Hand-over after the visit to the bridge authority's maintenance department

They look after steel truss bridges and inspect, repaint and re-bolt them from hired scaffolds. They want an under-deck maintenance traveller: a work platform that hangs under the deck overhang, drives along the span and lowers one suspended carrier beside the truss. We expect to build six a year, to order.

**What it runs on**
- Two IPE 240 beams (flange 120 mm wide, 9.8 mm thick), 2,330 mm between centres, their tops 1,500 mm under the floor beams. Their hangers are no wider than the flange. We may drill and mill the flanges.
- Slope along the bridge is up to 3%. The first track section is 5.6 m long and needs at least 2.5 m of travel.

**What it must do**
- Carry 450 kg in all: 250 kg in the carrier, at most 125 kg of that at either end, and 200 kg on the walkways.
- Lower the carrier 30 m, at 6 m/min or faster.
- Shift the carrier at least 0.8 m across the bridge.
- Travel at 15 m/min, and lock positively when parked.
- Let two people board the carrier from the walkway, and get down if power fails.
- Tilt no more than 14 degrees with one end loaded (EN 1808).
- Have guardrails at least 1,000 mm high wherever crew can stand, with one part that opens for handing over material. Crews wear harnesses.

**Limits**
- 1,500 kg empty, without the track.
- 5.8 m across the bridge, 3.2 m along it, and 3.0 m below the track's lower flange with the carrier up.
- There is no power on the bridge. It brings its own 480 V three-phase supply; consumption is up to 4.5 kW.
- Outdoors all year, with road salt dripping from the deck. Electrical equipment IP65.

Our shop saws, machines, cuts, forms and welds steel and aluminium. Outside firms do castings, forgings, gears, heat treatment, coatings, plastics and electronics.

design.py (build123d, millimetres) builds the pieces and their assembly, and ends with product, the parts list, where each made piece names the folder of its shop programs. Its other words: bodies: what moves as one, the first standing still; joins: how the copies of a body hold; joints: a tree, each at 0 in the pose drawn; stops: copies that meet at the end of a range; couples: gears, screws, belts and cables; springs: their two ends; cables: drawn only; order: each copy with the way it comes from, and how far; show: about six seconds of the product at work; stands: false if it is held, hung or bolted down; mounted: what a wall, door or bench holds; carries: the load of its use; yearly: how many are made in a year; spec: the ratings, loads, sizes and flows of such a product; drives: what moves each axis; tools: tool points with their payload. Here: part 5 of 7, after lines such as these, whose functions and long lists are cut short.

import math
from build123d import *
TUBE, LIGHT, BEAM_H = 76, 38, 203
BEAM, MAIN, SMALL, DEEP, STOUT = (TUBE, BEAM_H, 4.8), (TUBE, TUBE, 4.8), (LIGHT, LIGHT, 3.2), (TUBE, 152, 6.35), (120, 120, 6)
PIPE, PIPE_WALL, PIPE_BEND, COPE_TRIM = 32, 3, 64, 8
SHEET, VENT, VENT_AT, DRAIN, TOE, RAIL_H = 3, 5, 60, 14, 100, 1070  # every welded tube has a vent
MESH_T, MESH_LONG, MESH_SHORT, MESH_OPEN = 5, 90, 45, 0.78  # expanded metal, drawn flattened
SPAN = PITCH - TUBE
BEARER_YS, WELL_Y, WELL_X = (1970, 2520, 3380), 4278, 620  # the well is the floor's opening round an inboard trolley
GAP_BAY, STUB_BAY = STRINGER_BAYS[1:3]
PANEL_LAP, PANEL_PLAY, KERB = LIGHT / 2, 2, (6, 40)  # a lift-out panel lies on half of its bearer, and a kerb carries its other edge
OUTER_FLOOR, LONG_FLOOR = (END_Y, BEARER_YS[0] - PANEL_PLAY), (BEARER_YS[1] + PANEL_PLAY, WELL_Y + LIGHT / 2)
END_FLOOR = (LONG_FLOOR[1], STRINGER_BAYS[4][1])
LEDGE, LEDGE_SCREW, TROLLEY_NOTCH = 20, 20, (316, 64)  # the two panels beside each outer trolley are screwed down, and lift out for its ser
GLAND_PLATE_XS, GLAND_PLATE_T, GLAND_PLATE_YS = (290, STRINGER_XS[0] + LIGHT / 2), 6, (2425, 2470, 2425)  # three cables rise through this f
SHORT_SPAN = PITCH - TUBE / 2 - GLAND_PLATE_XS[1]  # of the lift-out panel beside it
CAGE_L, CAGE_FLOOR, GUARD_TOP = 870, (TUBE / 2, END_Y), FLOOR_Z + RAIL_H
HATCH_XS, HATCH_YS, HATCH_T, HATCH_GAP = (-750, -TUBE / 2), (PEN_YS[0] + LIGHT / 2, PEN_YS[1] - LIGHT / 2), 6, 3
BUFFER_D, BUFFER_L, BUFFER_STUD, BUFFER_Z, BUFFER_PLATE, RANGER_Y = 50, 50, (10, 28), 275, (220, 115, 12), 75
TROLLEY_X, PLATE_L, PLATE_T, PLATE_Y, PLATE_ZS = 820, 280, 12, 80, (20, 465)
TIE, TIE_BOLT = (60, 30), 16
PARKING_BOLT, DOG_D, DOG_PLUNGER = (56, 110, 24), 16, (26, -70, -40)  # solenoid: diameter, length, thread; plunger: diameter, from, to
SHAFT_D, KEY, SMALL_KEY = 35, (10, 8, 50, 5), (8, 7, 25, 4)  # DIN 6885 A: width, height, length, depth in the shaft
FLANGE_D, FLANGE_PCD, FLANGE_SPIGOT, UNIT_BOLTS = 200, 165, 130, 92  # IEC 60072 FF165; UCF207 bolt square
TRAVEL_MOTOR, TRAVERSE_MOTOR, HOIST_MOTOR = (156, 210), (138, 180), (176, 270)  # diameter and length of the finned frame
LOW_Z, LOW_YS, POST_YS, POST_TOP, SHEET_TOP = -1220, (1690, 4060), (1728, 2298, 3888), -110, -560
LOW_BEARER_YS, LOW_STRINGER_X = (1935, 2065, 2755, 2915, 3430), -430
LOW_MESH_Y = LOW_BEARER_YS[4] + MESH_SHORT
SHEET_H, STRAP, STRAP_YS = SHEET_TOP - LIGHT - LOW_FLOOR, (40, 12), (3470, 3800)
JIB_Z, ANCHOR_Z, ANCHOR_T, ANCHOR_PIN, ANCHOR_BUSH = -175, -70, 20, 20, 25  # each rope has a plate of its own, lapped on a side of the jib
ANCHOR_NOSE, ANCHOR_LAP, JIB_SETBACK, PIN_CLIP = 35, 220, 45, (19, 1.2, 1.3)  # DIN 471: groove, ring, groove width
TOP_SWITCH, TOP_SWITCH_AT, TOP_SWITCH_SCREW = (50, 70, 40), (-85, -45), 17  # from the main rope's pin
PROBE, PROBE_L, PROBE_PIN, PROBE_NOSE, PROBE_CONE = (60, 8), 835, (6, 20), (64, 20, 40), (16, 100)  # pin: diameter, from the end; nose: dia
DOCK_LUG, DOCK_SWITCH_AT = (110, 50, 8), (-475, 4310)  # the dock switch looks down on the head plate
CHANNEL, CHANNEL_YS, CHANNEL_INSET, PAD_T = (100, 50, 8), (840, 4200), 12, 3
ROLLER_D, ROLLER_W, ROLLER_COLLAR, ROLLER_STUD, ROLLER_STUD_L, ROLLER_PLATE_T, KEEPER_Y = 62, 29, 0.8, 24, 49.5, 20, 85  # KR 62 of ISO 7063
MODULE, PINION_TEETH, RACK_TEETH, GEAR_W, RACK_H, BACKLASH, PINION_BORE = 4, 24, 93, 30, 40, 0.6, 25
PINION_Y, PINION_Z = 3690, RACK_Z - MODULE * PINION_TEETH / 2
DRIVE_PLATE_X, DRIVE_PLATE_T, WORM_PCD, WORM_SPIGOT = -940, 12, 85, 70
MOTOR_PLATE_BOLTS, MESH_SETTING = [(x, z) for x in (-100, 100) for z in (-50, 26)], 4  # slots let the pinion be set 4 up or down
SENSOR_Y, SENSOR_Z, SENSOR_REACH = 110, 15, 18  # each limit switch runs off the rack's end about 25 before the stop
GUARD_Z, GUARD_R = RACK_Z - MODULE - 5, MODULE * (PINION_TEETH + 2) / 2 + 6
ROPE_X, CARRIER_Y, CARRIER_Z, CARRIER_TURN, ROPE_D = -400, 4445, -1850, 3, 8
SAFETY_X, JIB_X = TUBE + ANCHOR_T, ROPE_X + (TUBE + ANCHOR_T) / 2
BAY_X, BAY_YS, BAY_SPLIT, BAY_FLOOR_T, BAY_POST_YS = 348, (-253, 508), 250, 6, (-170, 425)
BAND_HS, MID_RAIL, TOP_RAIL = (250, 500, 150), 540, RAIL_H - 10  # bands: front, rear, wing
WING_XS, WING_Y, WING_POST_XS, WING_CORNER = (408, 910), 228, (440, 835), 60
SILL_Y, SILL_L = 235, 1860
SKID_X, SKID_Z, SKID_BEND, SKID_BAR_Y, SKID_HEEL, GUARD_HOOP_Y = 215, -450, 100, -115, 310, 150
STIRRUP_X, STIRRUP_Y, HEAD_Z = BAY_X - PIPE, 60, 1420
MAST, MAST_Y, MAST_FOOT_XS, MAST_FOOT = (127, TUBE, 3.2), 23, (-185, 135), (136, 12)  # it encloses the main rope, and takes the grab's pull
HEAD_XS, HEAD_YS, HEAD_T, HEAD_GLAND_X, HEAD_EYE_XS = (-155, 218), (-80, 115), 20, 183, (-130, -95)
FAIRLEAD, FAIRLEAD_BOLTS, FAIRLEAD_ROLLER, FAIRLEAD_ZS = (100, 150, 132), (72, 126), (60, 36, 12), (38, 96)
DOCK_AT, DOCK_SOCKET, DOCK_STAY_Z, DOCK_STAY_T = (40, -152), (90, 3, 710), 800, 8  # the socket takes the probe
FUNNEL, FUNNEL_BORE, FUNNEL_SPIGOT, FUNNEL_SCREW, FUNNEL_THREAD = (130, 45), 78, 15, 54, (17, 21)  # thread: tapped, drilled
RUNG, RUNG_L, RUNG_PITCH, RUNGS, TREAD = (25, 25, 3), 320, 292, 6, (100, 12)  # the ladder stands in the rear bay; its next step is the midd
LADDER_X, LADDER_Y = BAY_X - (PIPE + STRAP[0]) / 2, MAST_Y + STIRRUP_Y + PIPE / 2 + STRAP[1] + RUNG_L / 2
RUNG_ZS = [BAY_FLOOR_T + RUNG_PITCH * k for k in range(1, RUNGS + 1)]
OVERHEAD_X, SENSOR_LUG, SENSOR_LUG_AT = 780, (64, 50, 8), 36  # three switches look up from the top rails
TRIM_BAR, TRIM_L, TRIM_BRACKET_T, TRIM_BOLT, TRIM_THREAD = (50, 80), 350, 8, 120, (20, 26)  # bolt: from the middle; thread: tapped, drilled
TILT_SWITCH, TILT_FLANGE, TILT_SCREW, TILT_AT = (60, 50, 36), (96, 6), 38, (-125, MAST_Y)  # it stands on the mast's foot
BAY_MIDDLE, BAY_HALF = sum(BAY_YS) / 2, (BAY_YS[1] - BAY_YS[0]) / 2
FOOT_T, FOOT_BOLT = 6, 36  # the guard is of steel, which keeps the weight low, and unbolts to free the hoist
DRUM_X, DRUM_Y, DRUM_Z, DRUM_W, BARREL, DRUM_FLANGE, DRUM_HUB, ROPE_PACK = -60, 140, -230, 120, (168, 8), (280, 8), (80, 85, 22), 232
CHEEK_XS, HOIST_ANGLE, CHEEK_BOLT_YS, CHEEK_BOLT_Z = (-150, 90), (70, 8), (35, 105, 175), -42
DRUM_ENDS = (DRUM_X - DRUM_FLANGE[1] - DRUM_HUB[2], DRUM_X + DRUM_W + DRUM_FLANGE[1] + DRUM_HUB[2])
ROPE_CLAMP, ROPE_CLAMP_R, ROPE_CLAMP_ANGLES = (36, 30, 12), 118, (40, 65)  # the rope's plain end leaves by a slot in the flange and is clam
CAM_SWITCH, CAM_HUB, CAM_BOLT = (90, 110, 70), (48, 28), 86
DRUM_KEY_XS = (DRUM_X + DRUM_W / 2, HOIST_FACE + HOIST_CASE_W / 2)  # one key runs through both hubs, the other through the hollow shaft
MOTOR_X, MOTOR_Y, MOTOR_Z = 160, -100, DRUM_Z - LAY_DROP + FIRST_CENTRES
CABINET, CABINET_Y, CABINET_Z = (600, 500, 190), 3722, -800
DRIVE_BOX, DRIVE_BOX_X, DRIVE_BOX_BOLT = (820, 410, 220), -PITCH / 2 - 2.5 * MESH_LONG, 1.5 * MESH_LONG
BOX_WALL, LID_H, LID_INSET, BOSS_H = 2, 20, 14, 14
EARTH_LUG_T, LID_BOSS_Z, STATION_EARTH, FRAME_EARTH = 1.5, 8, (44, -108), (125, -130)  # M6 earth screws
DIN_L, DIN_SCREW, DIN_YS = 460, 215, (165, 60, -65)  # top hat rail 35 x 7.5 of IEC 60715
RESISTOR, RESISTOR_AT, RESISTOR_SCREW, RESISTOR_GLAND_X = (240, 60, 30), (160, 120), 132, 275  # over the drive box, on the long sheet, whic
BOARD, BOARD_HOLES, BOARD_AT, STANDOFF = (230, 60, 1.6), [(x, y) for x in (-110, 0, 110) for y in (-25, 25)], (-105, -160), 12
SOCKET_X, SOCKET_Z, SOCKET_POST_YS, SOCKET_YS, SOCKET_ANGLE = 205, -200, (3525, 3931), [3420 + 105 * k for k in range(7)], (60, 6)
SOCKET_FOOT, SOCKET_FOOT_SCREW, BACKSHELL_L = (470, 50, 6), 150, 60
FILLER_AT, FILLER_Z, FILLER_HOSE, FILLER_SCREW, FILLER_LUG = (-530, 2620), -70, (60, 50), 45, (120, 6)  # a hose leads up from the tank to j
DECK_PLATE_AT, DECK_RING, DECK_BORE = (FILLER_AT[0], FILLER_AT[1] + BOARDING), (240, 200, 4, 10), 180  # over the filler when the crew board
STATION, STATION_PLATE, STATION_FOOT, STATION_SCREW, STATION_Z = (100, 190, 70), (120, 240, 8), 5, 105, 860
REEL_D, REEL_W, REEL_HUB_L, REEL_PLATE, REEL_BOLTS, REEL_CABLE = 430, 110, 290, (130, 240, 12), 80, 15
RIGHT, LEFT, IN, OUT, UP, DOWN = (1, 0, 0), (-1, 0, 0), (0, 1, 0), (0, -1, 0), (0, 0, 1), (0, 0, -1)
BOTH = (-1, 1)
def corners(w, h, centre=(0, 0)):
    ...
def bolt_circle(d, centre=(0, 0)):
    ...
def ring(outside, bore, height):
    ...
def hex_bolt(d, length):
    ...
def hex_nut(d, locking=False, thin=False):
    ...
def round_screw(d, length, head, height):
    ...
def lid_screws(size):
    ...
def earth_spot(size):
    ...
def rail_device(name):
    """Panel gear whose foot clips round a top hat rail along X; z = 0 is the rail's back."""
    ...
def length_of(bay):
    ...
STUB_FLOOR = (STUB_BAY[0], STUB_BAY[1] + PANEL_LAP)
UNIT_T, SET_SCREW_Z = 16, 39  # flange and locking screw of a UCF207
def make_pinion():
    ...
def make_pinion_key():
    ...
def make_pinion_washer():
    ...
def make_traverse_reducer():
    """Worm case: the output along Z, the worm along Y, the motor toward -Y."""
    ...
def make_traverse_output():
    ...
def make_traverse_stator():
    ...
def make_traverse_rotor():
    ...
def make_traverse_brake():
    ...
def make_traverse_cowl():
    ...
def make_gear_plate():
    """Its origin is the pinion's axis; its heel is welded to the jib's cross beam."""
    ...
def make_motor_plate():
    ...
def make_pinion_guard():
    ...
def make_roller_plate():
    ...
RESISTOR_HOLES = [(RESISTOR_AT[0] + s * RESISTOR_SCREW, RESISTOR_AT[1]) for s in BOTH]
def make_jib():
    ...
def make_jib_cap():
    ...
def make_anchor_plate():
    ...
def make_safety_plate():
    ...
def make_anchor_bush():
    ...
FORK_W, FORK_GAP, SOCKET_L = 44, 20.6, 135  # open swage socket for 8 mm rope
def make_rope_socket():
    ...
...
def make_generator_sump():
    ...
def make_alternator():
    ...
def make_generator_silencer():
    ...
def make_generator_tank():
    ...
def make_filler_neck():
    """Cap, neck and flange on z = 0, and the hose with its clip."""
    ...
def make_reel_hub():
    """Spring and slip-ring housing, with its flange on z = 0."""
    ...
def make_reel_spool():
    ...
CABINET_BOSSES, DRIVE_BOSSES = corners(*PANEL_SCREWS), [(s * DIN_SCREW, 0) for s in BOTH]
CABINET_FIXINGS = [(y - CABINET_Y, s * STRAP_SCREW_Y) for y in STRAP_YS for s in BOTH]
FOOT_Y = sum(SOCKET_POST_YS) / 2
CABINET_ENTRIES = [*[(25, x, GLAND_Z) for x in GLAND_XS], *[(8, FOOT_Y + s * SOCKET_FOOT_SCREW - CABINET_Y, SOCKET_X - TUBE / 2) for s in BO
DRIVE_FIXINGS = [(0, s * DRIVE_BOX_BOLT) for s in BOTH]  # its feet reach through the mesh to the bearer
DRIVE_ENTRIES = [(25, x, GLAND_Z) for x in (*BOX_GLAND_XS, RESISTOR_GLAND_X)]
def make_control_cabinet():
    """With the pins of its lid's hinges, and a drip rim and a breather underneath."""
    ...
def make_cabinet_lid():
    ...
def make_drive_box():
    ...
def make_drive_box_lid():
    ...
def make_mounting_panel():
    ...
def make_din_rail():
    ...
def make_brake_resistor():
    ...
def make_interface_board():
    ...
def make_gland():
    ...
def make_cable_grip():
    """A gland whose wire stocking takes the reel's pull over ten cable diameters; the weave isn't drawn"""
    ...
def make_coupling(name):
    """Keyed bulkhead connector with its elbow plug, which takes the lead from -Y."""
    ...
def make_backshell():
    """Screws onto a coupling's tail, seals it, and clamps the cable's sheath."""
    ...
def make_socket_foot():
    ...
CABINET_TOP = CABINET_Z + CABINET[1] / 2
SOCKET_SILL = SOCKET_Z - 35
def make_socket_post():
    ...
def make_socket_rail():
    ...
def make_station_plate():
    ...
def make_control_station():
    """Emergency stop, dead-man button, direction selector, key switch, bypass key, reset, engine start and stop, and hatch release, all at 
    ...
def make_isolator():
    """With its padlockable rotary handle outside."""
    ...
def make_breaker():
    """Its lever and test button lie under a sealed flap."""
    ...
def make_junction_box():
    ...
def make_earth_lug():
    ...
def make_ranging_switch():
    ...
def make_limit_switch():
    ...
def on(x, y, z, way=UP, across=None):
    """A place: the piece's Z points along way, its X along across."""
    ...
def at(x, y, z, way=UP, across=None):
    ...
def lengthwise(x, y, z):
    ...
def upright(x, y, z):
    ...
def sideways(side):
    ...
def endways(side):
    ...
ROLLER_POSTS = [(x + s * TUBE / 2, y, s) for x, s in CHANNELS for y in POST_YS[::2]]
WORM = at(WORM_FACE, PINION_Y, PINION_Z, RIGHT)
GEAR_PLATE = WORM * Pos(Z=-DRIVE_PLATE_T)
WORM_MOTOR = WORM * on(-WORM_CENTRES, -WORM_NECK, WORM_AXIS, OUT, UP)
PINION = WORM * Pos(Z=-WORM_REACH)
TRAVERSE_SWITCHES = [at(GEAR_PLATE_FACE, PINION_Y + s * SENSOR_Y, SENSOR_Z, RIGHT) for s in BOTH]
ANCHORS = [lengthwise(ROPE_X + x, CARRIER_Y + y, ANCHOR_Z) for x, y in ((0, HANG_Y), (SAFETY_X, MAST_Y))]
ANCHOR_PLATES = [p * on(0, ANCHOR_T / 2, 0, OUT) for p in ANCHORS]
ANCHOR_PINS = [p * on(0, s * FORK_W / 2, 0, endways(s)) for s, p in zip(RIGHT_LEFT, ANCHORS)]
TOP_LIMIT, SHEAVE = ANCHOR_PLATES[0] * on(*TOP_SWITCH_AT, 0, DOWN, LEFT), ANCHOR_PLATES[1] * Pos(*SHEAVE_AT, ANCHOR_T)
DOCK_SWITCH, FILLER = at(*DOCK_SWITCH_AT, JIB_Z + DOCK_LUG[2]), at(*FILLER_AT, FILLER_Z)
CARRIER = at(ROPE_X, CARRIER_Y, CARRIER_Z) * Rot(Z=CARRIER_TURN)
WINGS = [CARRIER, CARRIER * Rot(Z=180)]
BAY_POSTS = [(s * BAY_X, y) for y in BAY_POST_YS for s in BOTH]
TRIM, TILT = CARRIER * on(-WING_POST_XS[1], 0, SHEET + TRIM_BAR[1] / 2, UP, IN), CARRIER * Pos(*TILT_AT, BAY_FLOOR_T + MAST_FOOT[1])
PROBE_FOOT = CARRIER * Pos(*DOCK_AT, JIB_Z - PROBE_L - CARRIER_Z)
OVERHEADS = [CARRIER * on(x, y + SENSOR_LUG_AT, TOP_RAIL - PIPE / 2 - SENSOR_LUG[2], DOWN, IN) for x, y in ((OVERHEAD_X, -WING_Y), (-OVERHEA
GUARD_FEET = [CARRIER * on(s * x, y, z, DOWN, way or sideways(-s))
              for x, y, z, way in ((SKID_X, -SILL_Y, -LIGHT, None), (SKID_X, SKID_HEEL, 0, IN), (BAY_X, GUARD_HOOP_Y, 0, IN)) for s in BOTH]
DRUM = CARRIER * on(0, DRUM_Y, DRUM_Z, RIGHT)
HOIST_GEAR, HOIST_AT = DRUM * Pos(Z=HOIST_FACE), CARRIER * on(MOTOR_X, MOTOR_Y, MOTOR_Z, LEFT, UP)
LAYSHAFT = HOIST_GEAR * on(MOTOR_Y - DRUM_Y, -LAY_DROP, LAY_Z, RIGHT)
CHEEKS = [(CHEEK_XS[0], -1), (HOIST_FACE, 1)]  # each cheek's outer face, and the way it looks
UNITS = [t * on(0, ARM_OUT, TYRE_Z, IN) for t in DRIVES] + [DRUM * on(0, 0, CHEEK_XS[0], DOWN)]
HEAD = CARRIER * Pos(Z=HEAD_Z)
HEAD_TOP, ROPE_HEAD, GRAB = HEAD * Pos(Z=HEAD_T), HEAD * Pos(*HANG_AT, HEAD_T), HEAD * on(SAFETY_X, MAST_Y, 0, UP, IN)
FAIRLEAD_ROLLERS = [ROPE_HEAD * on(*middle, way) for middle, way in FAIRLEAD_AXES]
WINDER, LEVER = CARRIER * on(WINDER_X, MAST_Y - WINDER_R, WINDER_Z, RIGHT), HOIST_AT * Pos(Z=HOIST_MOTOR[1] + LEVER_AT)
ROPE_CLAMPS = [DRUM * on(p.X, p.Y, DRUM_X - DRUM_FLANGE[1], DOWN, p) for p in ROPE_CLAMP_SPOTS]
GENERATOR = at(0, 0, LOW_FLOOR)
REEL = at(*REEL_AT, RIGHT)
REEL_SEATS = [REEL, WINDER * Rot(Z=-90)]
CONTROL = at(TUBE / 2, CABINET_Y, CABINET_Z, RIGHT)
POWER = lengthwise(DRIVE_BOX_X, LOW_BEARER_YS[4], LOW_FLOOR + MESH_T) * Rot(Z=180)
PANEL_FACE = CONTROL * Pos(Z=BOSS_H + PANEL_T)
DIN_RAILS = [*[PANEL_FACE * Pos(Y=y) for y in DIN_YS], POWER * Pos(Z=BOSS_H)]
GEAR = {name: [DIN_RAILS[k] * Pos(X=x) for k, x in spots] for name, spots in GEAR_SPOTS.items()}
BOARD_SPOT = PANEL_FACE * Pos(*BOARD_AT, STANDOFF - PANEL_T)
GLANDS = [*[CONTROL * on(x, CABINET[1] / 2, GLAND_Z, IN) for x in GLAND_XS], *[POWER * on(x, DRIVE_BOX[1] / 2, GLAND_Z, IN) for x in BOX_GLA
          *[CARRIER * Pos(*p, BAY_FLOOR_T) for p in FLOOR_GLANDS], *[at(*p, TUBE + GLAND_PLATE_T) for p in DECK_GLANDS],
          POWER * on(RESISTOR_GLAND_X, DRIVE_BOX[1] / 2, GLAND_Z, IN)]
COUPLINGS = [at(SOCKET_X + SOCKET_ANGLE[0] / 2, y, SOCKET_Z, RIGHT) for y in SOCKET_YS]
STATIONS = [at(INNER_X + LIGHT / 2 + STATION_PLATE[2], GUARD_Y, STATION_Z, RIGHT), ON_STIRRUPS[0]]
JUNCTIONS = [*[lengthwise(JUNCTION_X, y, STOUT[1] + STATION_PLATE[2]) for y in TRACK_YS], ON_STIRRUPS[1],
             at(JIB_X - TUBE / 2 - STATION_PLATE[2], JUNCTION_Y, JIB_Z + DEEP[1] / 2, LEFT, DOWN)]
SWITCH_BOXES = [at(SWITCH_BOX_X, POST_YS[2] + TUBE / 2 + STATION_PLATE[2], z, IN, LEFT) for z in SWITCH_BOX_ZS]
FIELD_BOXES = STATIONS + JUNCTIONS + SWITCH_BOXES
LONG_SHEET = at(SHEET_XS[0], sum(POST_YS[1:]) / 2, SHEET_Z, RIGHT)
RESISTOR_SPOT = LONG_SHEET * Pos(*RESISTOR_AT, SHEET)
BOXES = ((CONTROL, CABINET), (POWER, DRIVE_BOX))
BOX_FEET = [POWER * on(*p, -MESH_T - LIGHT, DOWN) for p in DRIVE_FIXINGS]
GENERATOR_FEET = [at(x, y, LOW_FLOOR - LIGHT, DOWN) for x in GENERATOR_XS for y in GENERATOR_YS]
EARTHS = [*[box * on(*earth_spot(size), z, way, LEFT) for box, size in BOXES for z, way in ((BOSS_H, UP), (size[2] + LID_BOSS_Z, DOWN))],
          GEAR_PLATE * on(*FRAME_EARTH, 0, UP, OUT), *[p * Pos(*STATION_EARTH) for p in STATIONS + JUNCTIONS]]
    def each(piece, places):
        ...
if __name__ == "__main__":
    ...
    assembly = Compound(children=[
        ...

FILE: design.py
        lengthwise(JIB_X, POST_YS[1] - TUBE / 2, JIB_Z + DEEP[1] / 2) * make_jib(),  # Jib-1
        at(JIB_X, CARRIER_Y - JIB_SETBACK, JIB_Z + DEEP[1] / 2, IN) * make_jib_cap(),  # Jib cap-1
        ANCHOR_PLATES[0] * make_anchor_plate(),  # Anchor plate-1
        ANCHOR_PLATES[1] * make_safety_plate(),  # Safety plate-1
        *each(make_anchor_bush(), ANCHOR_PLATES),  # Anchor bush
        PROBE_FOOT * make_dock_probe(),  # Dock probe-1
        PROBE_FOOT * make_probe_nose(),  # Probe nose-1
        PROBE_FOOT * on(-PROBE[0] / 2, 0, PROBE_PIN[1], RIGHT) * make_nose_pin(),  # Nose pin-1
        DOCK_SWITCH * Pos(Z=-DOCK_LUG[2]) * make_dock_lug(),  # Dock lug-1
        DOCK_SWITCH * make_ranging_switch(),  # Dock switch-1
        FILLER * Pos(Z=-FILLER_LUG[1]) * make_filler_lug(),  # Filler lug-1
        *each(make_roller_plate(), [at(min(x, x + s * ROLLER_PLATE_T), y, 0, RIGHT) for x, y, s in ROLLER_POSTS]),  # Roller plate
        GEAR_PLATE * Pos(Z=-DRIVE_PLATE_T) * make_gear_plate(),  # Gear plate-1
        GEAR_PLATE * make_motor_plate(),  # Motor plate-1
        *each(ring(20, 10.5, 2), [WORM * Pos(*p) for p in MOTOR_PLATE_BOLTS]),  # Motor washer
        *each(hex_bolt(10, 25), [WORM * Pos(*p, 2) for p in MOTOR_PLATE_BOLTS]),  # Motor bolt
        at(DRIVE_PLATE_X, PINION_Y, GUARD_Z, LEFT) * make_pinion_guard(),  # Pinion guard-1
        *each(make_reel_plate(), [p * Pos(Z=-REEL_PLATE[2]) for p in REEL_SEATS]),  # Reel plate
        WORM * make_traverse_reducer(),  # Traverse reducer-1
        WORM * make_traverse_output(),  # Traverse output-1
        WORM_MOTOR * make_traverse_stator(),  # Traverse stator-1
        WORM_MOTOR * make_traverse_rotor(),  # Traverse rotor-1
        WORM_MOTOR * Pos(Z=TRAVERSE_MOTOR[1]) * make_traverse_brake(),  # Traverse brake-1
        WORM_MOTOR * Pos(Z=TRAVERSE_MOTOR[1]) * make_traverse_cowl(),  # Traverse cowl-1
        *each(hex_bolt(8, 25), [WORM * on(*p, -DRIVE_PLATE_T, DOWN) for p in bolt_circle(WORM_PCD)]),  # Worm bolt
        PINION * make_pinion(),  # Pinion-1
        PINION * Pos(Z=GEAR_W / 2) * make_pinion_key(),  # Pinion key-1
        PINION * on(0, 0, 0, DOWN) * make_pinion_washer(),  # Pinion washer-1
        PINION * on(0, 0, -4, DOWN) * hex_bolt(10, 25),  # Pinion bolt-1
        *each(make_limit_switch(), TRAVERSE_SWITCHES),  # Limit switch
        TOP_LIMIT * make_top_switch(),  # Top switch-1
        TOP_LIMIT * make_striker(),  # Striker-1
        *each(round_screw(6, 55, 10, 6), [TOP_LIMIT * Pos(s * TOP_SWITCH_SCREW, 0, TOP_SWITCH[2]) for s in BOTH]),  # Switch screw
        *each(make_rope_socket(), ANCHORS),  # Rope socket
        ANCHOR_PINS[0] * make_load_pin(),  # Load pin-1
        ANCHOR_PINS[1] * make_anchor_pin(),  # Anchor pin-1
        *each(make_pin_circlip(), [p * on(0, 0, -FORK_W, DOWN) for p in ANCHOR_PINS]),  # Pin circlip
        SHEAVE * make_sheave_block(),  # Sheave block-1
        SHEAVE * Pos(Z=SHEAVE_L) * hex_bolt(16, 120),  # Sheave bolt-1
        SHEAVE * make_cable_sheave(),  # Cable sheave-1

        *each(make_carrier_sill(), [CARRIER * Pos(-SILL_L / 2, s * SILL_Y, -LIGHT / 2) for s in BOTH]),  # Carrier sill
        *each(make_carrier_joist(), [w * on(x - LIGHT / 2, LIGHT / 2 - SILL_Y, -LIGHT / 2, UP, IN) for x in WING_XS for w in WINGS]),  # Carrier joist
        *each(make_hoist_bearer(), [CARRIER * on(x + s * PAD_T, s * (LIGHT / 2 - SILL_Y), 0, DOWN, endways(s)) for x, s in CHEEKS]),  # Hoist bearer
        CARRIER * make_centre_floor(),  # Centre floor-1
        *each(make_wing_floor(), WINGS),  # Wing floor
        *each(make_wing_rib(), [w * Pos(WING_XS[0], 0, -WING_RIB[1] / 2) for w in WINGS]),  # Wing rib
        CARRIER * on(0, BAY_SPLIT, BAY_FLOOR_T, UP, LEFT) * make_front_band(),  # Front band-1
        CARRIER * Pos(0, BAY_SPLIT, BAY_FLOOR_T) * make_rear_band(),  # Rear band-1
        *each(make_wing_band(), [w * on(WING_XS[0], 0, SHEET, UP, OUT) for w in WINGS]),  # Wing band
        *each(make_wing_hoop(), WINGS),  # Wing hoop
        *each(make_wing_post(), [w * on(WING_POST_XS[1], s * WING_Y, SHEET, LEFT, UP) for w in WINGS for s in BOTH]),  # Wing post
        *each(make_wing_side_rail(), [w * Pos(WING_POST_XS[0], s * WING_Y, MID_RAIL) for w in WINGS for s in BOTH]),  # Wing side rail
        *each(make_wing_end_rail(), [w * on(WING_POST_XS[1], -WING_Y, MID_RAIL + PIPE + 10, UP, IN) for w in WINGS]),  # Wing end rail
        TRIM * Pos(X=-TRIM_L / 2) * make_trim_bracket(),  # Trim bracket-1
        TRIM * Pos(-TRIM_L / 2, (TRIM_BRACKET_T + TRIM_BAR[0]) / 2) * make_trim_weight(),  # Trim weight-1
        *each(hex_bolt(8, 25), [TRIM * on(s * TRIM_BOLT, -TRIM_BRACKET_T / 2, 0, OUT) for s in BOTH]),  # Trim bolt
        *each(make_bay_rail(), [CARRIER * on(0, BAY_MIDDLE, z, UP, sideways(s)) for z in (MID_RAIL, TOP_RAIL) for s in BOTH]),  # Bay rail
        *each(make_bay_lower_post(), [CARRIER * on(*p, BAY_FLOOR_T, IN, UP) for p in BAY_POSTS]),  # Bay lower post
        *each(make_bay_upper_post(), [CARRIER * on(*p, MID_RAIL, IN, UP) for p in BAY_POSTS]),  # Bay upper post
        *each(make_stirrup(), [CARRIER * Pos(Y=MAST_Y + s * STIRRUP_Y) for s in BOTH]),  # Stirrup
        CARRIER * Pos(Z=BAY_FLOOR_T) * make_mast_foot(),  # Mast foot-1
        CARRIER * on(0, MAST_Y, BAY_FLOOR_T + MAST_FOOT[1], IN, UP) * make_mast(),  # Mast-1
        TILT * make_tilt_switch(),  # Tilt switch-1
        *each(round_screw(6, 16, 10, 6), [TILT * Pos(0, s * TILT_SCREW, TILT_FLANGE[1]) for s in BOTH]),  # Tilt screw
        *each(make_ladder_stile(), [CARRIER * on(LADDER_X, LADDER_Y + s * (RUNG_L + STRAP[1]) / 2, BAY_FLOOR_T, IN, UP) for s in BOTH]),  # Ladder stile
        CARRIER * on(BAY_X - (PIPE + TREAD[0]) / 2, LADDER_Y - RUNG_L / 2, RUNG_ZS[0] - TREAD[1] / 2, UP, IN) * make_ladder_tread(),  # Ladder tread-1
        *each(make_rung(), [CARRIER * on(LADDER_X, LADDER_Y - RUNG_L / 2, z - RUNG[1] / 2, UP, IN) for z in RUNG_ZS[1:]]),  # Rung
        HEAD * Pos(*DOCK_AT, -DOCK_SOCKET[2]) * make_dock_socket(),  # Dock socket-1
        CARRIER * Pos(Z=DOCK_STAY_Z) * make_dock_stay(),  # Dock stay-1
        HEAD_TOP * Pos(*DOCK_AT) * make_dock_funnel(),  # Dock funnel-1
        *each(round_screw(6, 35, 10, 6), [HEAD * on(DOCK_AT[0] + s * FUNNEL_SCREW, DOCK_AT[1], 0, DOWN) for s in BOTH]),  # Funnel screw
        *each(make_sensor_lug(), [p * Pos(Z=-SENSOR_LUG[2]) for p in OVERHEADS]),  # Sensor lug
        *each(make_ranging_switch(), OVERHEADS),  # Overhead switch
        CARRIER * on(LEVER_GUARD_X, MOTOR_Y, BAY_FLOOR_T, UP, IN) * make_lever_guard(),  # Lever guard-1
        *each(make_skid(), [CARRIER * Pos(X=s * SKID_X) for s in BOTH]),  # Skid
        CARRIER * on(-SKID_X, SKID_BAR_Y, SKID_Z, IN) * make_skid_bar(),  # Skid bar-1
        CARRIER * Pos(Y=GUARD_HOOP_Y) * make_guard_hoop(),  # Guard hoop-1
        *each(make_guard_foot(), GUARD_FEET),  # Guard foot
        *each(hex_bolt(8, 60), [p * on(FOOT_BOLT, 0, -LIGHT - BAY_FLOOR_T, DOWN) for p in GUARD_FEET[:2]]),  # Sill bolt
        *each(hex_bolt(8, 25), [p * on(FOOT_BOLT, 0, -BAY_FLOOR_T, DOWN) for p in GUARD_FEET[2:]]),  # Guard bolt
        *each(hex_nut(8, True), [p * Pos(FOOT_BOLT, 0, FOOT_T) for p in GUARD_FEET]),  # Guard nut
        HEAD * make_head_plate(),  # Head plate-1
        *each(make_carrier_eye(), [HEAD * on(x, MAST_Y, 0, DOWN) for x in HEAD_EYE_XS]),  # Carrier eye
        ROPE_HEAD * make_fairlead(),  # Fairlead-1
        *each(make_fairlead_roller(), FAIRLEAD_ROLLERS),  # Fairlead roller
        *each(round_screw(8, 25, 13, 8), [ROPE_HEAD * Pos(*p, 6) for p in corners(*FAIRLEAD_BOLTS)]),  # Fairlead screw
        GRAB * make_rope_grab(),  # Rope grab-1
        *each(hex_bolt(10, 40), [GRAB * Pos(s * GRAB_BOLT, 0, HEAD_T) for s in BOTH]),  # Grab bolt
        WINDER * make_winder_case(),  # Winder case-1
        WINDER * make_winder_spool(),  # Winder spool-1
        CARRIER * on(CHEEK_XS[0], 0, 0, RIGHT) * make_bearing_cheek(),  # Bearing cheek-1
        CARRIER * on(CHEEK_XS[1], 0, 0, RIGHT) * make_gear_cheek(),  # Gear cheek-1
        *each(make_cheek_pad(), [CARRIER * on(min(x, x + s * PAD_T), 0, 0, RIGHT) for x, s in CHEEKS]),  # Cheek pad
        *each(hex_bolt(12, 40), [CARRIER * on(x - s * PLATE_T, y, CHEEK_BOLT_Z, sideways(-s)) for x, s in CHEEKS for y in CHEEK_BOLT_YS]),  # Cheek bolt
        *each(hex_nut(12, True), [CARRIER * on(x + s * (PAD_T + HOIST_ANGLE[1]), y, CHEEK_BOLT_Z, sideways(s)) for x, s in CHEEKS for y in CHEEK_BOLT_YS]),  # Cheek nut
        DRUM * Pos(Z=DRUM_X) * make_drum_barrel(),  # Drum barrel-1
        *each(make_drum_flange(), [DRUM * Pos(Z=x) for x in (DRUM_X - DRUM_FLANGE[1], DRUM_X + DRUM_W)]),  # Drum flange
        *each(make_drum_hub(), [DRUM * on(0, 0, x, (0, 0, -s)) for s, x in zip(BOTH, DRUM_ENDS)]),  # Drum hub
        DRUM * make_drum_shaft(),  # Drum shaft-1
        *each(make_drum_key(), [DRUM * Pos(Z=x) for x in DRUM_KEY_XS]),  # Drum key
        DRUM * on(0, 0, DRUM_ENDS[0], DOWN) * make_drum_circlip(),  # Drum circlip-1
        DRUM * Pos(Z=DRUM_ENDS[1]) * make_drum_spacer(),  # Drum spacer-1
        DRUM * Pos(Z=DRUM_X) * make_rope_pack(),  # Rope pack-1
        *each(make_rope_clamp(), ROPE_CLAMPS),  # Rope clamp
        *each(hex_bolt(8, 20), [p * Pos(Z=ROPE_CLAMP[2]) for p in ROPE_CLAMPS]),  # Clamp bolt
        UNITS[2] * make_cam_switch(),  # Cam switch-1
        UNITS[2] * make_cam_hub(),  # Cam hub-1
        *each(hex_bolt(8, 16), [UNITS[2] * Pos(s * CAM_BOLT, 0, 6) for s in BOTH]),  # Cam bolt
        HOIST_GEAR * make_hoist_reducer(),  # Hoist reducer-1
        HOIST_GEAR * make_hoist_output(),  # Hoist output-1
        LAYSHAFT * make_hoist_layshaft(),  # Hoist layshaft-1
        HOIST_AT * make_hoist_stator(),  # Hoist stator-1
        HOIST_AT * make_hoist_rotor(),  # Hoist rotor-1
        HOIST_AT * Pos(Z=HOIST_MOTOR[1]) * make_hoist_brake(),  # Hoist brake-1
        HOIST_AT * Pos(Z=HOIST_MOTOR[1]) * make_hoist_cowl(),  # Hoist cowl-1
        LEVER * make_brake_lever(),  # Brake lever-1

        GENERATOR * make_generator_cradle(),  # Generator cradle-1
        GENERATOR * make_generator_engine(),  # Generator engine-1
        GENERATOR * make_generator_sump(),  # Generator sump-1
        GENERATOR * make_alternator(),  # Alternator-1
        GENERATOR * make_generator_silencer(),  # Generator silencer-1
        GENERATOR * make_generator_tank(),  # Generator tank-1
        FILLER * make_filler_neck(),  # Filler neck-1
        *each(round_screw(6, 10, 10, 6), [FILLER * Pos(0, s * FILLER_SCREW, 4) for s in BOTH]),  # Filler screw
        *each(hex_bolt(8, 60), [p * on(0, 0, -LIGHT - 8, DOWN) for p in GENERATOR_FEET]),  # Floor bolt

        *each(hex_nut(8, True), GENERATOR_FEET),  # Floor nut
        *each(hex_bolt(8, 50), BOX_FEET),  # Box bolt
        REEL * make_reel_hub(),  # Reel hub-1
        REEL * make_reel_spool(),  # Reel spool-1
        *each(hex_bolt(10, 25), [seat * on(*p, -REEL_PLATE[2], DOWN) for seat in REEL_SEATS for p in corners(REEL_BOLTS, REEL_BOLTS)]),  # Reel bolt
        CONTROL * make_control_cabinet(),  # Control cabinet-1
        CONTROL * Pos(Z=CABINET[2]) * make_cabinet_lid(),  # Cabinet lid-1
        POWER * make_drive_box(),  # Drive box-1
        POWER * Pos(Z=DRIVE_BOX[2]) * make_drive_box_lid(),  # Drive box lid-1
        *each(round_screw(6, 35, 10, 6), [box * Pos(*p, size[2] + LID_H) for box, size in BOXES for p in lid_screws(size)]),  # Lid screw
        *each(round_screw(8, 25, 13, 8), [CONTROL * on(*p, -STRAP[1] - SHEET, DOWN) for p in CABINET_FIXINGS]),  # Cabinet screw
        CONTROL * Pos(Z=BOSS_H) * make_mounting_panel(),  # Mounting panel-1
        *each(round_screw(6, 16, 10, 6), [PANEL_FACE * Pos(*p) for p in CABINET_BOSSES]),  # Panel screw
        *each(make_din_rail(), DIN_RAILS),  # DIN rail
        *each(round_screw(5, 8, 8.5, 5), [r * Pos(s * DIN_SCREW, 0, 1) for r in DIN_RAILS for s in BOTH]),  # Rail screw
        *each(rail_device("Phase monitor"), GEAR["Phase monitor"]),  # Phase monitor
        *each(rail_device("Contactor"), GEAR["Contactor"]),  # Contactor
        *each(rail_device("Power supply"), GEAR["Power supply"]),  # Power supply
        *each(rail_device("Control battery"), GEAR["Control battery"]),  # Control battery
        *each(rail_device("Heater"), GEAR["Heater"]),  # Heater
        *each(rail_device("Controller"), GEAR["Controller"]),  # Controller
        *each(rail_device("Safety relay"), GEAR["Safety relay"]),  # Safety relay
        *each(rail_device("Terminal block"), GEAR["Terminal block"]),  # Terminal block
        *each(rail_device("Inverter"), GEAR["Inverter"]),  # Inverter
        RESISTOR_SPOT * make_brake_resistor(),  # Brake resistor-1
        *each(round_screw(5, 16, 8.5, 5), [RESISTOR_SPOT * Pos(s * RESISTOR_SCREW, 0, 3) for s in BOTH]),  # Resistor screw
        *each(hex_nut(5, True), [LONG_SHEET * on(*p, 0, DOWN) for p in RESISTOR_HOLES]),  # Resistor nut
        BOARD_SPOT * make_interface_board(),  # Interface board-1
        *each(ring(4.2, 3, STANDOFF), [BOARD_SPOT * Pos(*p, -STANDOFF) for p in BOARD_HOLES]),  # Standoff
        *each(round_screw(3, 8, 5.5, 3), [BOARD_SPOT * Pos(*p, BOARD[2]) for p in BOARD_HOLES]),  # Board screw
        *each(make_gland(), GLANDS),  # Gland
        HEAD_TOP * Pos(HEAD_GLAND_X, MAST_Y) * make_cable_grip(),  # Cable grip-1
        lengthwise(SOCKET_X, FOOT_Y, CABINET_TOP) * make_socket_foot(),  # Socket foot-1
        *each(round_screw(8, 16, 13, 8), [at(SOCKET_X, FOOT_Y + s * SOCKET_FOOT_SCREW, CABINET_TOP + SOCKET_FOOT[2]) for s in BOTH]),  # Foot screw
        *each(make_socket_post(), [upright(SOCKET_X, y, CABINET_TOP + SOCKET_FOOT[2]) for y in SOCKET_POST_YS]),  # Socket post
        lengthwise(SOCKET_X + SOCKET_ANGLE[0] / 2, SOCKET_YS[0] - 40, SOCKET_SILL) * make_socket_rail(),  # Socket rail-1
        COUPLINGS[0] * make_coupling("Supply"),  # Supply coupling-1
        COUPLINGS[1] * make_coupling("Inverter"),  # Inverter coupling-1
        COUPLINGS[2] * make_coupling("Return"),  # Return coupling-1
        COUPLINGS[3] * make_coupling("Jib"),  # Jib coupling-1
        COUPLINGS[4] * make_coupling("Reel"),  # Reel coupling-1
        COUPLINGS[5] * make_coupling("Walkway"),  # Walkway coupling-1
        COUPLINGS[6] * make_coupling("Travel"),  # Travel coupling-1
        *each(make_backshell(), [p * on(0, 0, -SOCKET_ANGLE[1], DOWN) for p in COUPLINGS]),  # Backshell
        *each(make_station_plate(), [p * Pos(Z=-STATION_PLATE[2]) for p in FIELD_BOXES]),  # Station plate
        *each(make_control_station(), STATIONS),  # Control station
        *each(make_junction_box(), JUNCTIONS),  # Junction box
        SWITCH_BOXES[0] * make_isolator(),  # Isolator-1
        SWITCH_BOXES[1] * make_breaker(),  # Breaker-1
        *each(round_screw(6, 12, 10, 6), [p * Pos(0, s * STATION_SCREW, STATION_FOOT) for p in FIELD_BOXES for s in BOTH]),  # Station screw
        *each(make_earth_lug(), EARTHS),  # Earth lug
        *each(round_screw(6, 8, 10, 6), [p * Pos(Z=EARTH_LUG_T) for p in EARTHS]),  # Earth screw
    ])


# ---------------------------------------------------------------- pieces

def made(material, finish, names):
    return {name: {"folder": name.lower().replace(" ", "_"), "material": material, "finish": finish} for name in names.split(", ")}


def bought(name, finish, grams, material="steel C45", **more):
    return {"bought": name, "finish": finish, "material": material, "grams": grams, **more}


def thread(d, pitch, start, end, male=False):
    return {"male": male, "d": d, "pitch": pitch, "from": list(start), "to": list(end)}


def tapped(d, pitch, spots, z0, z1):
    return [thread(d, pitch, (*p, z0), (*p, z1)) for p in spots]


def box_threads(size, bosses, boss_thread, fixings, entries, foot=0):
    return [*tapped(6, 1, lid_screws(size), size[2], size[2] - 18), *tapped(*boss_thread, bosses, BOSS_H, BOX_WALL),
            *tapped(6, 1, [earth_spot(size)], BOSS_H, BOX_WALL), *tapped(8, 1.25, fixings, -foot, BOSS_H - BOX_WALL),
            *[thread(d, 1.5 if d > 8 else 1.25, (x, size[1] / 2, z), (x, size[1] / 2 - 12, z)) for d, x, z in entries]]


def lid_threads(size):
    return tapped(6, 1, [earth_spot(size)], LID_BOSS_Z, LID_H - BOX_WALL)


def gearmotor(axis, name, paint, grams, threads):
    parts = {"reducer": paint, "output": "steel", "stator": paint, "rotor": "steel", "brake": "blackened steel", "cowl": paint}
    unit = {f"{axis} {part}": bought(name, finish, g) for (part, finish), g in zip(parts.items(), grams)}
    unit[f"{axis} reducer"]["threads"] = threads
    return unit


def expanded(w, length, cut_away=0):
    name = f"expanded aluminium 5052, 45 x 90 x 5, {'notched and ' * bool(cut_away)}banded, {w:.0f} x {length:.0f}"
    return bought(name, "aluminium", round((w * length - cut_away) * 0.0058), "aluminium 5052-H32")


TEAL, GREY, PALE, ORANGE = "#1fa3ad paint", "#59636e paint", "#dfe2e0 paint", "#b8641e paint"
TRAVEL_UNIT = "helical-bevel gearbox motor IP65 480 V 0.75 kW 1750 rpm, 60:1, 5 N m brake, encoder, hollow shaft 35, lip seals"
HOIST_UNIT = "man-riding double worm gearbox motor IP65 480 V 1.5 kW 1750 rpm, 130:1 in oil, 20 N m brake with release lever, centrifugal brake, hollow shaft 50"
GENERATOR_SET = "petrol generator set 480 V three-phase 6000 W with electric start"
CABLE_REEL, STUD_ROLLER, FLANGE_BEARING = "spring cable reel IP65 with 18 slip rings, 36 m, 480 V 16 A", "stud track roller KR 62 X PP", "flange bearing unit UCF207"
DRIVE_WHEEL = "drive wheel 200 x 50, polyurethane cast on an iron centre, bore 35 with keyway, 1000 kg"
TOP_LIMIT_UNIT = "weight-operated hoist limit switch IP66, two positive-opening contacts, 24 V"
CAM_UNIT = "geared cam limit switch IP66, 75:1, five cams with positive-opening contacts, 24 V"
ROLLER_FAIRLEAD, ROPE_WINDER = "four-roller fairlead for 8 mm rope, sealed rollers 60", "powered rope winder IP65 480 V 0.18 kW 1700 rpm, 80:1, slip clutch 37 N m, slack switch, 36 m of wire rope 8 mm, 51 kN"
GUIDE_SHEAVE, WELD_HINGE = "cable sheave 265 on ball bearings, in a block with a keeper", "three-knuckle weld-on hinge 80 x 16, aluminium with a stainless pin"
SOLENOID_BOLT = "spring-applied solenoid bolt IP66, 16 x 10 stroke, 5 kN across, with two position contacts, 24 V 25 W"
SCREW_DECK_PLATE = "weld-in aluminium deck plate, 180 clear, with a screwed lid"
FLANGE_THREADS, BARREL_THREAD = tapped(10, 1.5, bolt_circle(FLANGE_PCD), 0, 14), [thread(18, 1, (0, 0, 0), (0, 0, -30), True)]
# Screws in tapped holes and the rollers' plain nuts are set with medium thread lock
STANDARD = {"End stop bolt": "ISO4017 M16x45", "End stop nut": "ISO7040 M16", "Hinge bolt": "ISO4017 M12x100", "Hinge washer": "NYLON M12",
            "Hinge nut": "ISO7040 M12", "Spindle nut": "ISO7040 M20", "Hanger nut": "ISO7040 M20", "Tie bolt": "ISO4017 M10x30",
            "Pivot washer": "ISO7089 M16", "Pivot nut": "ISO7040 M16", "Spring rod": "ROD M16x200", "Spring nut": "ISO4032 M16", "Jam nut": "ISO4035 M16",
            "Unit bolt": "ISO4017 M12x30", "Flange screw": "ISO4762 M10x25", "Roller nut": "ISO4032 M24x1.5", "Channel bolt": "ISO4017 M12x230",
            "Channel nut": "ISO7040 M12", "Stop bolt": "ISO4017 M12x30", "Rack bolt": "ISO4017 M10x100", "Worm bolt": "ISO4017 M8x25",
            "Pinion bolt": "ISO4017 M10x25", "Motor bolt": "ISO4017 M10x25", "Motor washer": "ISO7089 M10", "Grab bolt": "ISO4017 M10x40",
            "Cheek bolt": "ISO4017 M12x40", "Cheek nut": "ISO7040 M12", "Floor bolt": "ISO4017 M8x60", "Floor nut": "ISO7040 M8",
            "Reel bolt": "ISO4017 M10x25", "Lid screw": "ISO4762 M6x35", "Cabinet screw": "ISO4762 M8x25", "Panel screw": "ISO4762 M6x16",
            "Rail screw": "ISO4762 M5x8", "Standoff": "STANDOFF M3x12", "Board screw": "ISO4762 M3x8", "Foot screw": "ISO4762 M8x16",
            "Station screw": "ISO4762 M6x12", "Set screw": "ISO4026 M6x6", "Sill bolt": "ISO4017 M8x60", "Guard bolt": "ISO4017 M8x25", "Guard nut": "ISO7040 M8",
            "Buffer nut": "ISO7040 M10", "Roller washer": "ISO7089 M24", "Box bolt": "ISO4017 M8x50", "Earth screw": "ISO4762 M6x8",
            "Floor screw": "ISO4762 M6x16", "Sheet screw": "ISO4762 M6x16", "Switch screw": "ISO4762 M6x55", "Fairlead screw": "ISO4762 M8x25",
            "Clamp bolt": "ISO4017 M8x20", "Cam bolt": "ISO4017 M8x16", "Resistor screw": "ISO4762 M5x16", "Resistor nut": "ISO7040 M5", "Reflector screw": "ISO4762 M5x12",
            "Lock screw": "ISO4762 M6x50", "Tongue screw": "ISO4762 M6x8", "Hood screw": "ISO4762 M6x12", "Funnel screw": "ISO4762 M6x35",
            "Filler screw": "ISO4762 M6x10", "Sheave bolt": "ISO4017 M16x120", "Nose pin": "ISO2338 6x60", "Trim bolt": "ISO4017 M8x25", "Tilt screw": "ISO4762 M6x16"}
PIECES = {
    **made("aluminium 6061-T6", "aluminium",
           "Outer beam, Middle beam, Side beam, Cross member, End member, Trolley beam, Hanger sleeve, Channel sleeve, Rack sleeve, Bearer, "
           "Well bearer, Well trimmer, Outer stringer, Gap stringer, Stub stringer, Middle stringer, Inner stringer, Stringer shoe, Buffer plate, "
           "Cage stringer, Cage side rail, Cage end rail, Guard post, Guard rail, Guard end rail, Long rail, "
           "Hinge post, Sway brace, Hinge stop, Loop arm, Loop rail, Loop brace, Lower chord, Lower post, Generator bearer, Box bearer, "
           "Engine stringer, Lower stringer, Landing stringer, Short coping, Long coping, Cabinet strap, Jib beam, Jib, Anchor plate, Roller plate, "
           "Gear plate, Reel plate, Carrier sill, Carrier joist, Hoist bearer, Wing rib, Wing hoop, Wing post, Wing side rail, Wing end rail, "
           "Bay rail, Bay lower post, Bay upper post, Stirrup, Head plate, Socket foot, Socket post, Socket rail, "
           "Station plate, Bolt sleeve, Knee gusset, Buffer gusset, Post gusset, Corner gusset, Gap rail, Stub rail, End top rail, End brace, "
           "Gap ledge, Stub ledge, Hatch ledge, Hatch header, Ladder stile, Rung, Ladder tread, Safety plate, Motor plate, Mast, Mast foot, "
           "Header stringer, End stringer, Panel kerb, Short kerb, Gland plate, Lock pad, Barrier plate, Nip plate, End coping, Sheet ledge, "
           "Dock probe, Dock lug, Dock socket, Dock stay, Sensor lug, Filler lug"),
    **made("aluminium 5052-H32", "aluminium", "Beam cap, Tube cap, Post cap, End toe board, Short sheet, Long sheet, End sheet, "
           "Centre floor, Wing floor, Front band, Rear band, Wing band, Mounting panel, Cabinet sheet, Pinion guard, Hatch, Jib cap, Lever guard"),
    **made("aluminium 5052-H32", GREY, "Wheel hood"),
    **made("structural steel S355", "zinc steel", "Drive side plate, Idler side plate, Drop lug, Tie bar, Clamp bar, Rocker bar, Gear arm, Bearing arm, Spring cup, "
           "Guide shim, Uplift spacer, Drum spacer, Left channel, Right channel, Stop block, Pinion washer, Skid, Skid bar, Guard hoop, Guard foot"),
    **made("structural steel S355", TEAL, "Gear cheek, Bearing cheek, Drum barrel, Drum flange, Drum hub"),
    **made("structural steel S355", ORANGE, "End stop"),
    **made("steel C45", "zinc steel", "Load wheel, Rack, Pinion"),
    **made("alloy steel 42CrMo4", "zinc steel", "Wheel spindle, Hanger pin, Pivot pin, Drive shaft, Drum shaft"),
    **made("acetal (POM)", "black plastic", "Hanger bush, Isolating pad, Wear washer, Cheek pad, Probe nose, Dock funnel"),
    **made("spring steel", "zinc steel", "Tyre spring"),
    **made("FR4", "green plastic", "Interface board"),
    **made("aluminium 6061-T6", "aluminium", "Trim bracket"),
    **made("mild steel S235", "zinc steel", "Trim weight"),
    **{name: {"bought": size} for name, size in STANDARD.items()},
    **gearmotor("Travel", TRAVEL_UNIT, GREY, (17000, 3000, 10000, 3000, 3000, 500), FLANGE_THREADS),
    **gearmotor("Traverse", "worm gearbox motor IP65 480 V 0.37 kW 1750 rpm, 100:1, 5 N m brake, shaft 25", GREY, (3000, 1500, 5500, 1800, 1600, 400),
                tapped(8, 1.25, bolt_circle(WORM_PCD), 0, 18)),
    **gearmotor("Hoist", HOIST_UNIT, TEAL, (21000, 9000, 14000, 5500, 4000, 600), FLANGE_THREADS),
    "Travel encoder": bought(TRAVEL_UNIT, "black plastic", 250),
    "Hoist layshaft": bought(HOIST_UNIT, "steel", 3000),
    "Brake lever": bought(HOIST_UNIT, "#c0281e paint", 800),
    "Track": bought("rolled beam IPE 240 x 5600", ORANGE, 172000, "structural steel S355"),
    "Outer mesh": expanded(SPAN, length_of(OUTER_FLOOR)),
    "Long mesh": expanded(SPAN, length_of(LONG_FLOOR)),
    "Hatch mesh": expanded(SPAN, length_of(LONG_FLOOR), length_of(HATCH_XS) * length_of(HATCH_YS)),
    "Filler mesh": expanded(SPAN, length_of(OUTER_FLOOR), DECK_RING[1] ** 2),
    "Gap mesh": expanded(SPAN, length_of(GAP_BAY) + PANEL_LAP, math.prod(TROLLEY_NOTCH)),
    "Stub mesh": expanded(SPAN, length_of(STUB_FLOOR), math.prod(TROLLEY_NOTCH)),
    "Short mesh": expanded(SHORT_SPAN, length_of(STUB_FLOOR), math.prod(TROLLEY_NOTCH)),
    "Corner mesh": expanded(GLAND_PLATE_XS[0] - TUBE / 2, length_of(STUB_FLOOR)),
    "Deck ring": bought(SCREW_DECK_PLATE, "aluminium", 470, "aluminium A356", threads=tapped(DECK_BORE, 3, [(0, 0)], DECK_RING[2] / 2, -DECK_RING[3])),
    "Deck plate": bought(SCREW_DECK_PLATE, "aluminium", 630, "aluminium A356", threads=[thread(DECK_BORE, 3, (0, 0, DECK_RING[2] / 2), (0, 0, -DECK_RING[3]), True)]),
    "Hatch lock": bought("guard-locking safety switch IP67, spring-locked, 2 kN, with escape knob and key release, 24 V 8 W", GREY, 600, "aluminium A380"),
    "Lock tongue": bought("coded tongue for a guard lock", "stainless steel", 65, "stainless steel 304"),
    "Hatch hinge": bought(WELD_HINGE, "aluminium", 45, "aluminium 6061-T6"),
    "Hatch leaf": bought(WELD_HINGE, "aluminium", 30, "aluminium 6061-T6"),
    "End mesh": expanded(WELL_X + LIGHT / 2 - TUBE / 2, length_of(END_FLOOR)),
    "Cage mesh": expanded(SPAN, length_of(CAGE_FLOOR)),
    "Lower mesh": expanded(SPAN, 2 * (LOW_MESH_Y - LOW_BEARER_YS[3])),
    "Buffer": bought("rubber buffer 50 x 50 with steel stud M10 x 28", "black rubber", 160, "rubber", threads=[thread(BUFFER_STUD[0], 1.5, (0, 0, 0), (0, 0, -BUFFER_STUD[1]), True)]),
    "Travel switch": bought("ultrasonic limit switch M18 IP65, 30 to 500 mm, two set points, 24 V 1 W", "stainless steel", 80, "stainless steel 304", threads=BARREL_THREAD),
    "Dock switch": bought("ultrasonic limit switch M18 IP65, 65 to 800 mm, three set points, 24 V 1 W", "stainless steel", 80, "stainless steel 304", threads=BARREL_THREAD),
    "Overhead switch": bought("ultrasonic limit switch M18 IP65, 120 to 1300 mm, self-monitoring, 24 V 1 W", "stainless steel", 80, "stainless steel 304", threads=BARREL_THREAD),
    "Tilt switch": bought("two-axis safety tilt switch IP67, two contacts that open at 10 degrees, 24 V 1 W", GREY, 300, "aluminium A380"),
    "Light barrier": bought("retro-reflective safety light barrier M18 IP65, 5 m, cascadable, 24 V 1 W", "stainless steel", 80, "stainless steel 304", threads=BARREL_THREAD),
    "Reflector": bought("corner-cube reflector 50 x 76", "#c0281e plastic", 25, "acrylic"),
    "Top switch": bought(TOP_LIMIT_UNIT, GREY, 450, "aluminium A380"),
    "Striker": bought(TOP_LIMIT_UNIT, "stainless steel", 550, "stainless steel 304"),
    "Cam switch": bought(CAM_UNIT, TEAL, 1300, "aluminium A380"),
    "Cam hub": bought(CAM_UNIT, "stainless steel", 230, "stainless steel 304", threads=[thread(6, 1, (0, -CAM_HUB[0] / 2, CAM_SCREW_Z), (0, -SHAFT_D / 2, CAM_SCREW_Z))]),
    "Earth lug": bought("toothed ring terminal M6 for 2.5 mm2", "nickel", 3, "brass C360"),
    "Limit switch": bought("inductive limit switch M18 IP65, 12 mm range, 24 V 0.3 W", "stainless steel", 70, "stainless steel 304",
                           threads=[thread(18, 1, (0, 0, 0), (0, 0, -SENSOR_REACH), True)]),
    "Lock pin": bought("ball lock pin 10 x 90 with T-handle and lanyard", "stainless steel", 120, "stainless steel 304"),
    "Bearing inner": bought("ball bearing 6206-2RS", "steel", 70, "bearing steel 100Cr6"),
    "Bearing outer": bought("ball bearing 6206-2RS", "steel", 130, "bearing steel 100Cr6"),
    "Bore circlip": bought("circlip DIN 472 62 x 2", "blackened steel", 11, "spring steel", flexible=True),
    "Spindle circlip": bought("circlip DIN 471 30 x 1.5", "blackened steel", 4, "spring steel", flexible=True),
    "Shaft circlip": bought("circlip DIN 471 35 x 1.5", "blackened steel", 5, "spring steel", flexible=True),
    "Drum circlip": bought("circlip DIN 471 50 x 2", "blackened steel", 11, "spring steel", flexible=True),
    "Pin circlip": bought("circlip DIN 471 20 x 1.2", "blackened steel", 1.2, "spring steel", flexible=True),
    "Anchor bush": bought("stainless steel bush 20 x 25 x 20", "stainless steel", 28, "stainless steel 316"),
    "Pivot bush": bought("flanged bronze bush 20 x 24 x 13.5", "bronze", 22, "sintered bronze"),
    "Shaft key": bought("parallel key DIN 6885 A 10 x 8 x 50", "steel", 30),
    "Drum key": bought("parallel key DIN 6885 A 14 x 9 x 160", "steel", 155),
    "Pinion key": bought("parallel key DIN 6885 A 8 x 7 x 25", "steel", 10),
    "Tyre": bought(DRIVE_WHEEL, "#4a2c18 plastic", 520, "TPU"),
    "Tyre hub": bought(DRIVE_WHEEL, GREY, 4100, "cast iron"),
    "Flange unit": bought(FLANGE_BEARING, TEAL, 1100, "cast iron"),
    "Flange insert": bought(FLANGE_BEARING, "steel", 480, "bearing steel 100Cr6", threads=[thread(6, 1, (0, -24, SET_SCREW_Z), (0, -SHAFT_D / 2, SET_SCREW_Z))]),
    "Parking bolt": bought(SOLENOID_BOLT, "zinc steel", 1800, threads=[thread(PARKING_BOLT[2], 1.5, (0, 0, 0), (0, 0, TIE[1]), True)]),
    "Parking dog": bought(SOLENOID_BOLT, "stainless steel", 250, "stainless steel 420"),
    "Roller stud": bought(STUD_ROLLER, "steel", 350, threads=[thread(ROLLER_STUD, 1.5, (0, 0, 25 - ROLLER_STUD_L), (0, 0, -ROLLER_STUD_L), True)]),
    "Roller": bought(STUD_ROLLER, "steel", 450, "bearing steel 100Cr6"),
    "Harness eye": bought("harness anchor eye bolt M12 x 230", "stainless steel", 380, "stainless steel 316", threads=[thread(12, 1.75, (0, 0, -180), (0, 0, -230), True)]),
    "Rope socket": bought("open swage socket for 8 mm wire rope", "zinc steel", 520),
    "Anchor pin": bought("grooved clevis pin 20 x 50", "zinc steel", 150, "alloy steel 42CrMo4"),
    "Load pin": bought("load-measuring pin IP65 20 x 50, 10 kN, two channels, 24 V 1 W", "stainless steel", 420, "stainless steel 420"),
    "Carrier eye": bought("harness anchor eye bolt M12 x 20", "stainless steel", 200, "stainless steel 316", threads=[thread(12, 1.75, (0, 0, 0), (0, 0, -HEAD_T), True)]),
    "Fairlead": bought(ROLLER_FAIRLEAD, "aluminium", 1900, "aluminium A356"),
    "Fairlead roller": bought(ROLLER_FAIRLEAD, "steel", 600, "bearing steel 100Cr6"),
    "Rope clamp": bought("drum rope clamp for 8 mm rope", "zinc steel", 80),
    "Winder case": bought(ROPE_WINDER, "#2f4a44 paint", 12500, threads=tapped(10, 1.5, corners(REEL_BOLTS, REEL_BOLTS), 0, 16)),
    "Winder spool": bought(ROPE_WINDER, "blackened steel", 12000),
    "Sheave block": bought(GUIDE_SHEAVE, "aluminium", 950, "aluminium A356"),
    "Cable sheave": bought(GUIDE_SHEAVE, "black plastic", 1700, "PA6"),
    "Rope pack": bought("rotation-resistant galvanised wire rope 35 x 7, 8 mm, 51 kN, 36 m", "blackened steel", 10400),
    "Rope grab": bought("overspeed rope grab for 8 mm rope, 500 kg", "zinc steel", 4700, threads=tapped(10, 1.5, [(s * GRAB_BOLT, 0) for s in BOTH], 0, -24)),
    "Generator cradle": bought(GENERATOR_SET, "#a9adb0 paint", 13000),
    "Generator engine": bought(GENERATOR_SET, "black paint", 33000),
    "Generator sump": bought(GENERATOR_SET, "#9a9690 paint", 3000),
    "Alternator": bought(GENERATOR_SET, GREY, 28000),
    "Generator silencer": bought(GENERATOR_SET, "stainless steel", 3000),
    "Generator tank": bought(GENERATOR_SET, "#d8281e paint", 6000),
    "Filler neck": bought("remote fuel filler 50 with cap, flange, NBR hose and clip", "black rubber", 950, "rubber NBR"),
    "Reel hub": bought(CABLE_REEL, GREY, 6000, threads=tapped(10, 1.5, corners(REEL_BOLTS, REEL_BOLTS), 0, 16)),
    "Reel spool": bought(CABLE_REEL, "black paint", 18000),
    "Control cabinet": bought("aluminium enclosure IP66 600 x 500 x 210", PALE, 5500, "aluminium 5052-H32", threads=box_threads(CABINET, CABINET_BOSSES, (6, 1), CABINET_FIXINGS, CABINET_ENTRIES)),
    "Cabinet lid": bought("hinged and gasketed lid IP66 600 x 500", PALE, 2600, "aluminium 5052-H32", threads=lid_threads(CABINET)),
    "Drive box": bought("aluminium enclosure IP66 820 x 410 x 240", "#cfc8ba paint", 6000, "aluminium 5052-H32", threads=box_threads(DRIVE_BOX, DRIVE_BOSSES, (5, 0.8), DRIVE_FIXINGS, DRIVE_ENTRIES, MESH_T)),
    "Drive box lid": bought("gasketed lid IP66 820 x 410", "#cfc8ba paint", 2900, "aluminium 5052-H32", threads=lid_threads(DRIVE_BOX)),
    "DIN rail": bought("top hat rail 35 x 7.5 x 460", "zinc steel", 160),
    "Isolator": bought("enclosed isolator IP66 with padlockable handle, 4 poles, 480 V 25 A", "#8d949b plastic", 700, "PC V0"),
    "Breaker": bought("enclosed earth-leakage circuit breaker IP66, type B, self-testing and reclosing, 4 poles, 480 V 10 A 30 mA", "#8d949b plastic", 900, "PC V0"),
    "Phase monitor": bought("phase monitor relay 480 V", "grey plastic", 130, "PC V0"),
    "Contactor": bought("contactor 480 V 12 A, coil 24 V 3 W, mirror contact", "dark grey plastic", 350, "PC V0"),
    "Power supply": bought("power supply 480 V to 24 V 240 W", "aluminium", 750, "PC V0"),
    "Control battery": bought("DC UPS 24 V 10 A with charger, fuse and sealed lead battery 2.2 Ah", "dark grey plastic", 2400, "PC V0"),
    "Heater": bought("enclosure heater 24 V 20 W with thermostat and thermal fuse", "aluminium", 250, "aluminium 6063-T6"),
    "Controller": bought("programmable controller 24 V 10 W, 32 inputs, 2 analogue inputs, 2 counters, 16 outputs, CAN", "dark grey plastic", 700, "PC V0"),
    "Safety relay": bought("configurable two-channel safety relay 24 V 3 W, 20 inputs, 4 output pairs", "yellow plastic", 300, "PC V0"),
    "Terminal block": bought("two-tier terminal strip, 128 ways, 480 V 24 A", "grey plastic", 900, "PA6-GF30 V0"),
    "Inverter": bought("inverter 480 V 1.5 kW 4.1 A with brake output, chopper, DC link terminals and safe torque off", "dark grey plastic", 1400, "PC V0"),
    "Brake resistor": bought("braking resistor 400 ohm 400 W in an aluminium case IP65, with thermal switch", "aluminium", 800, "aluminium 6063-T6"),
    "Control station": bought("control station IP66 24 V, CAN, with emergency stop, dead-man button, selector, two key switches and three buttons", "#d9d6cc plastic", 1000, "PC V0"),
    "Junction box": bought("junction box IP66 480 V with terminals and ten glands", "#8d949b paint", 1500, "aluminium A380"),
    "Gland": bought("cable gland M25 IP68", "nickel", 70, "brass C360", threads=[thread(25, 1.5, (0, 0, 0), (0, 0, -12), True)]),
    "Cable grip": bought("cable gland M25 IP68 with a stainless mesh grip, 2 kN", "nickel", 120, "brass C360", threads=[thread(25, 1.5, (0, 0, 0), (0, 0, -12), True)]),
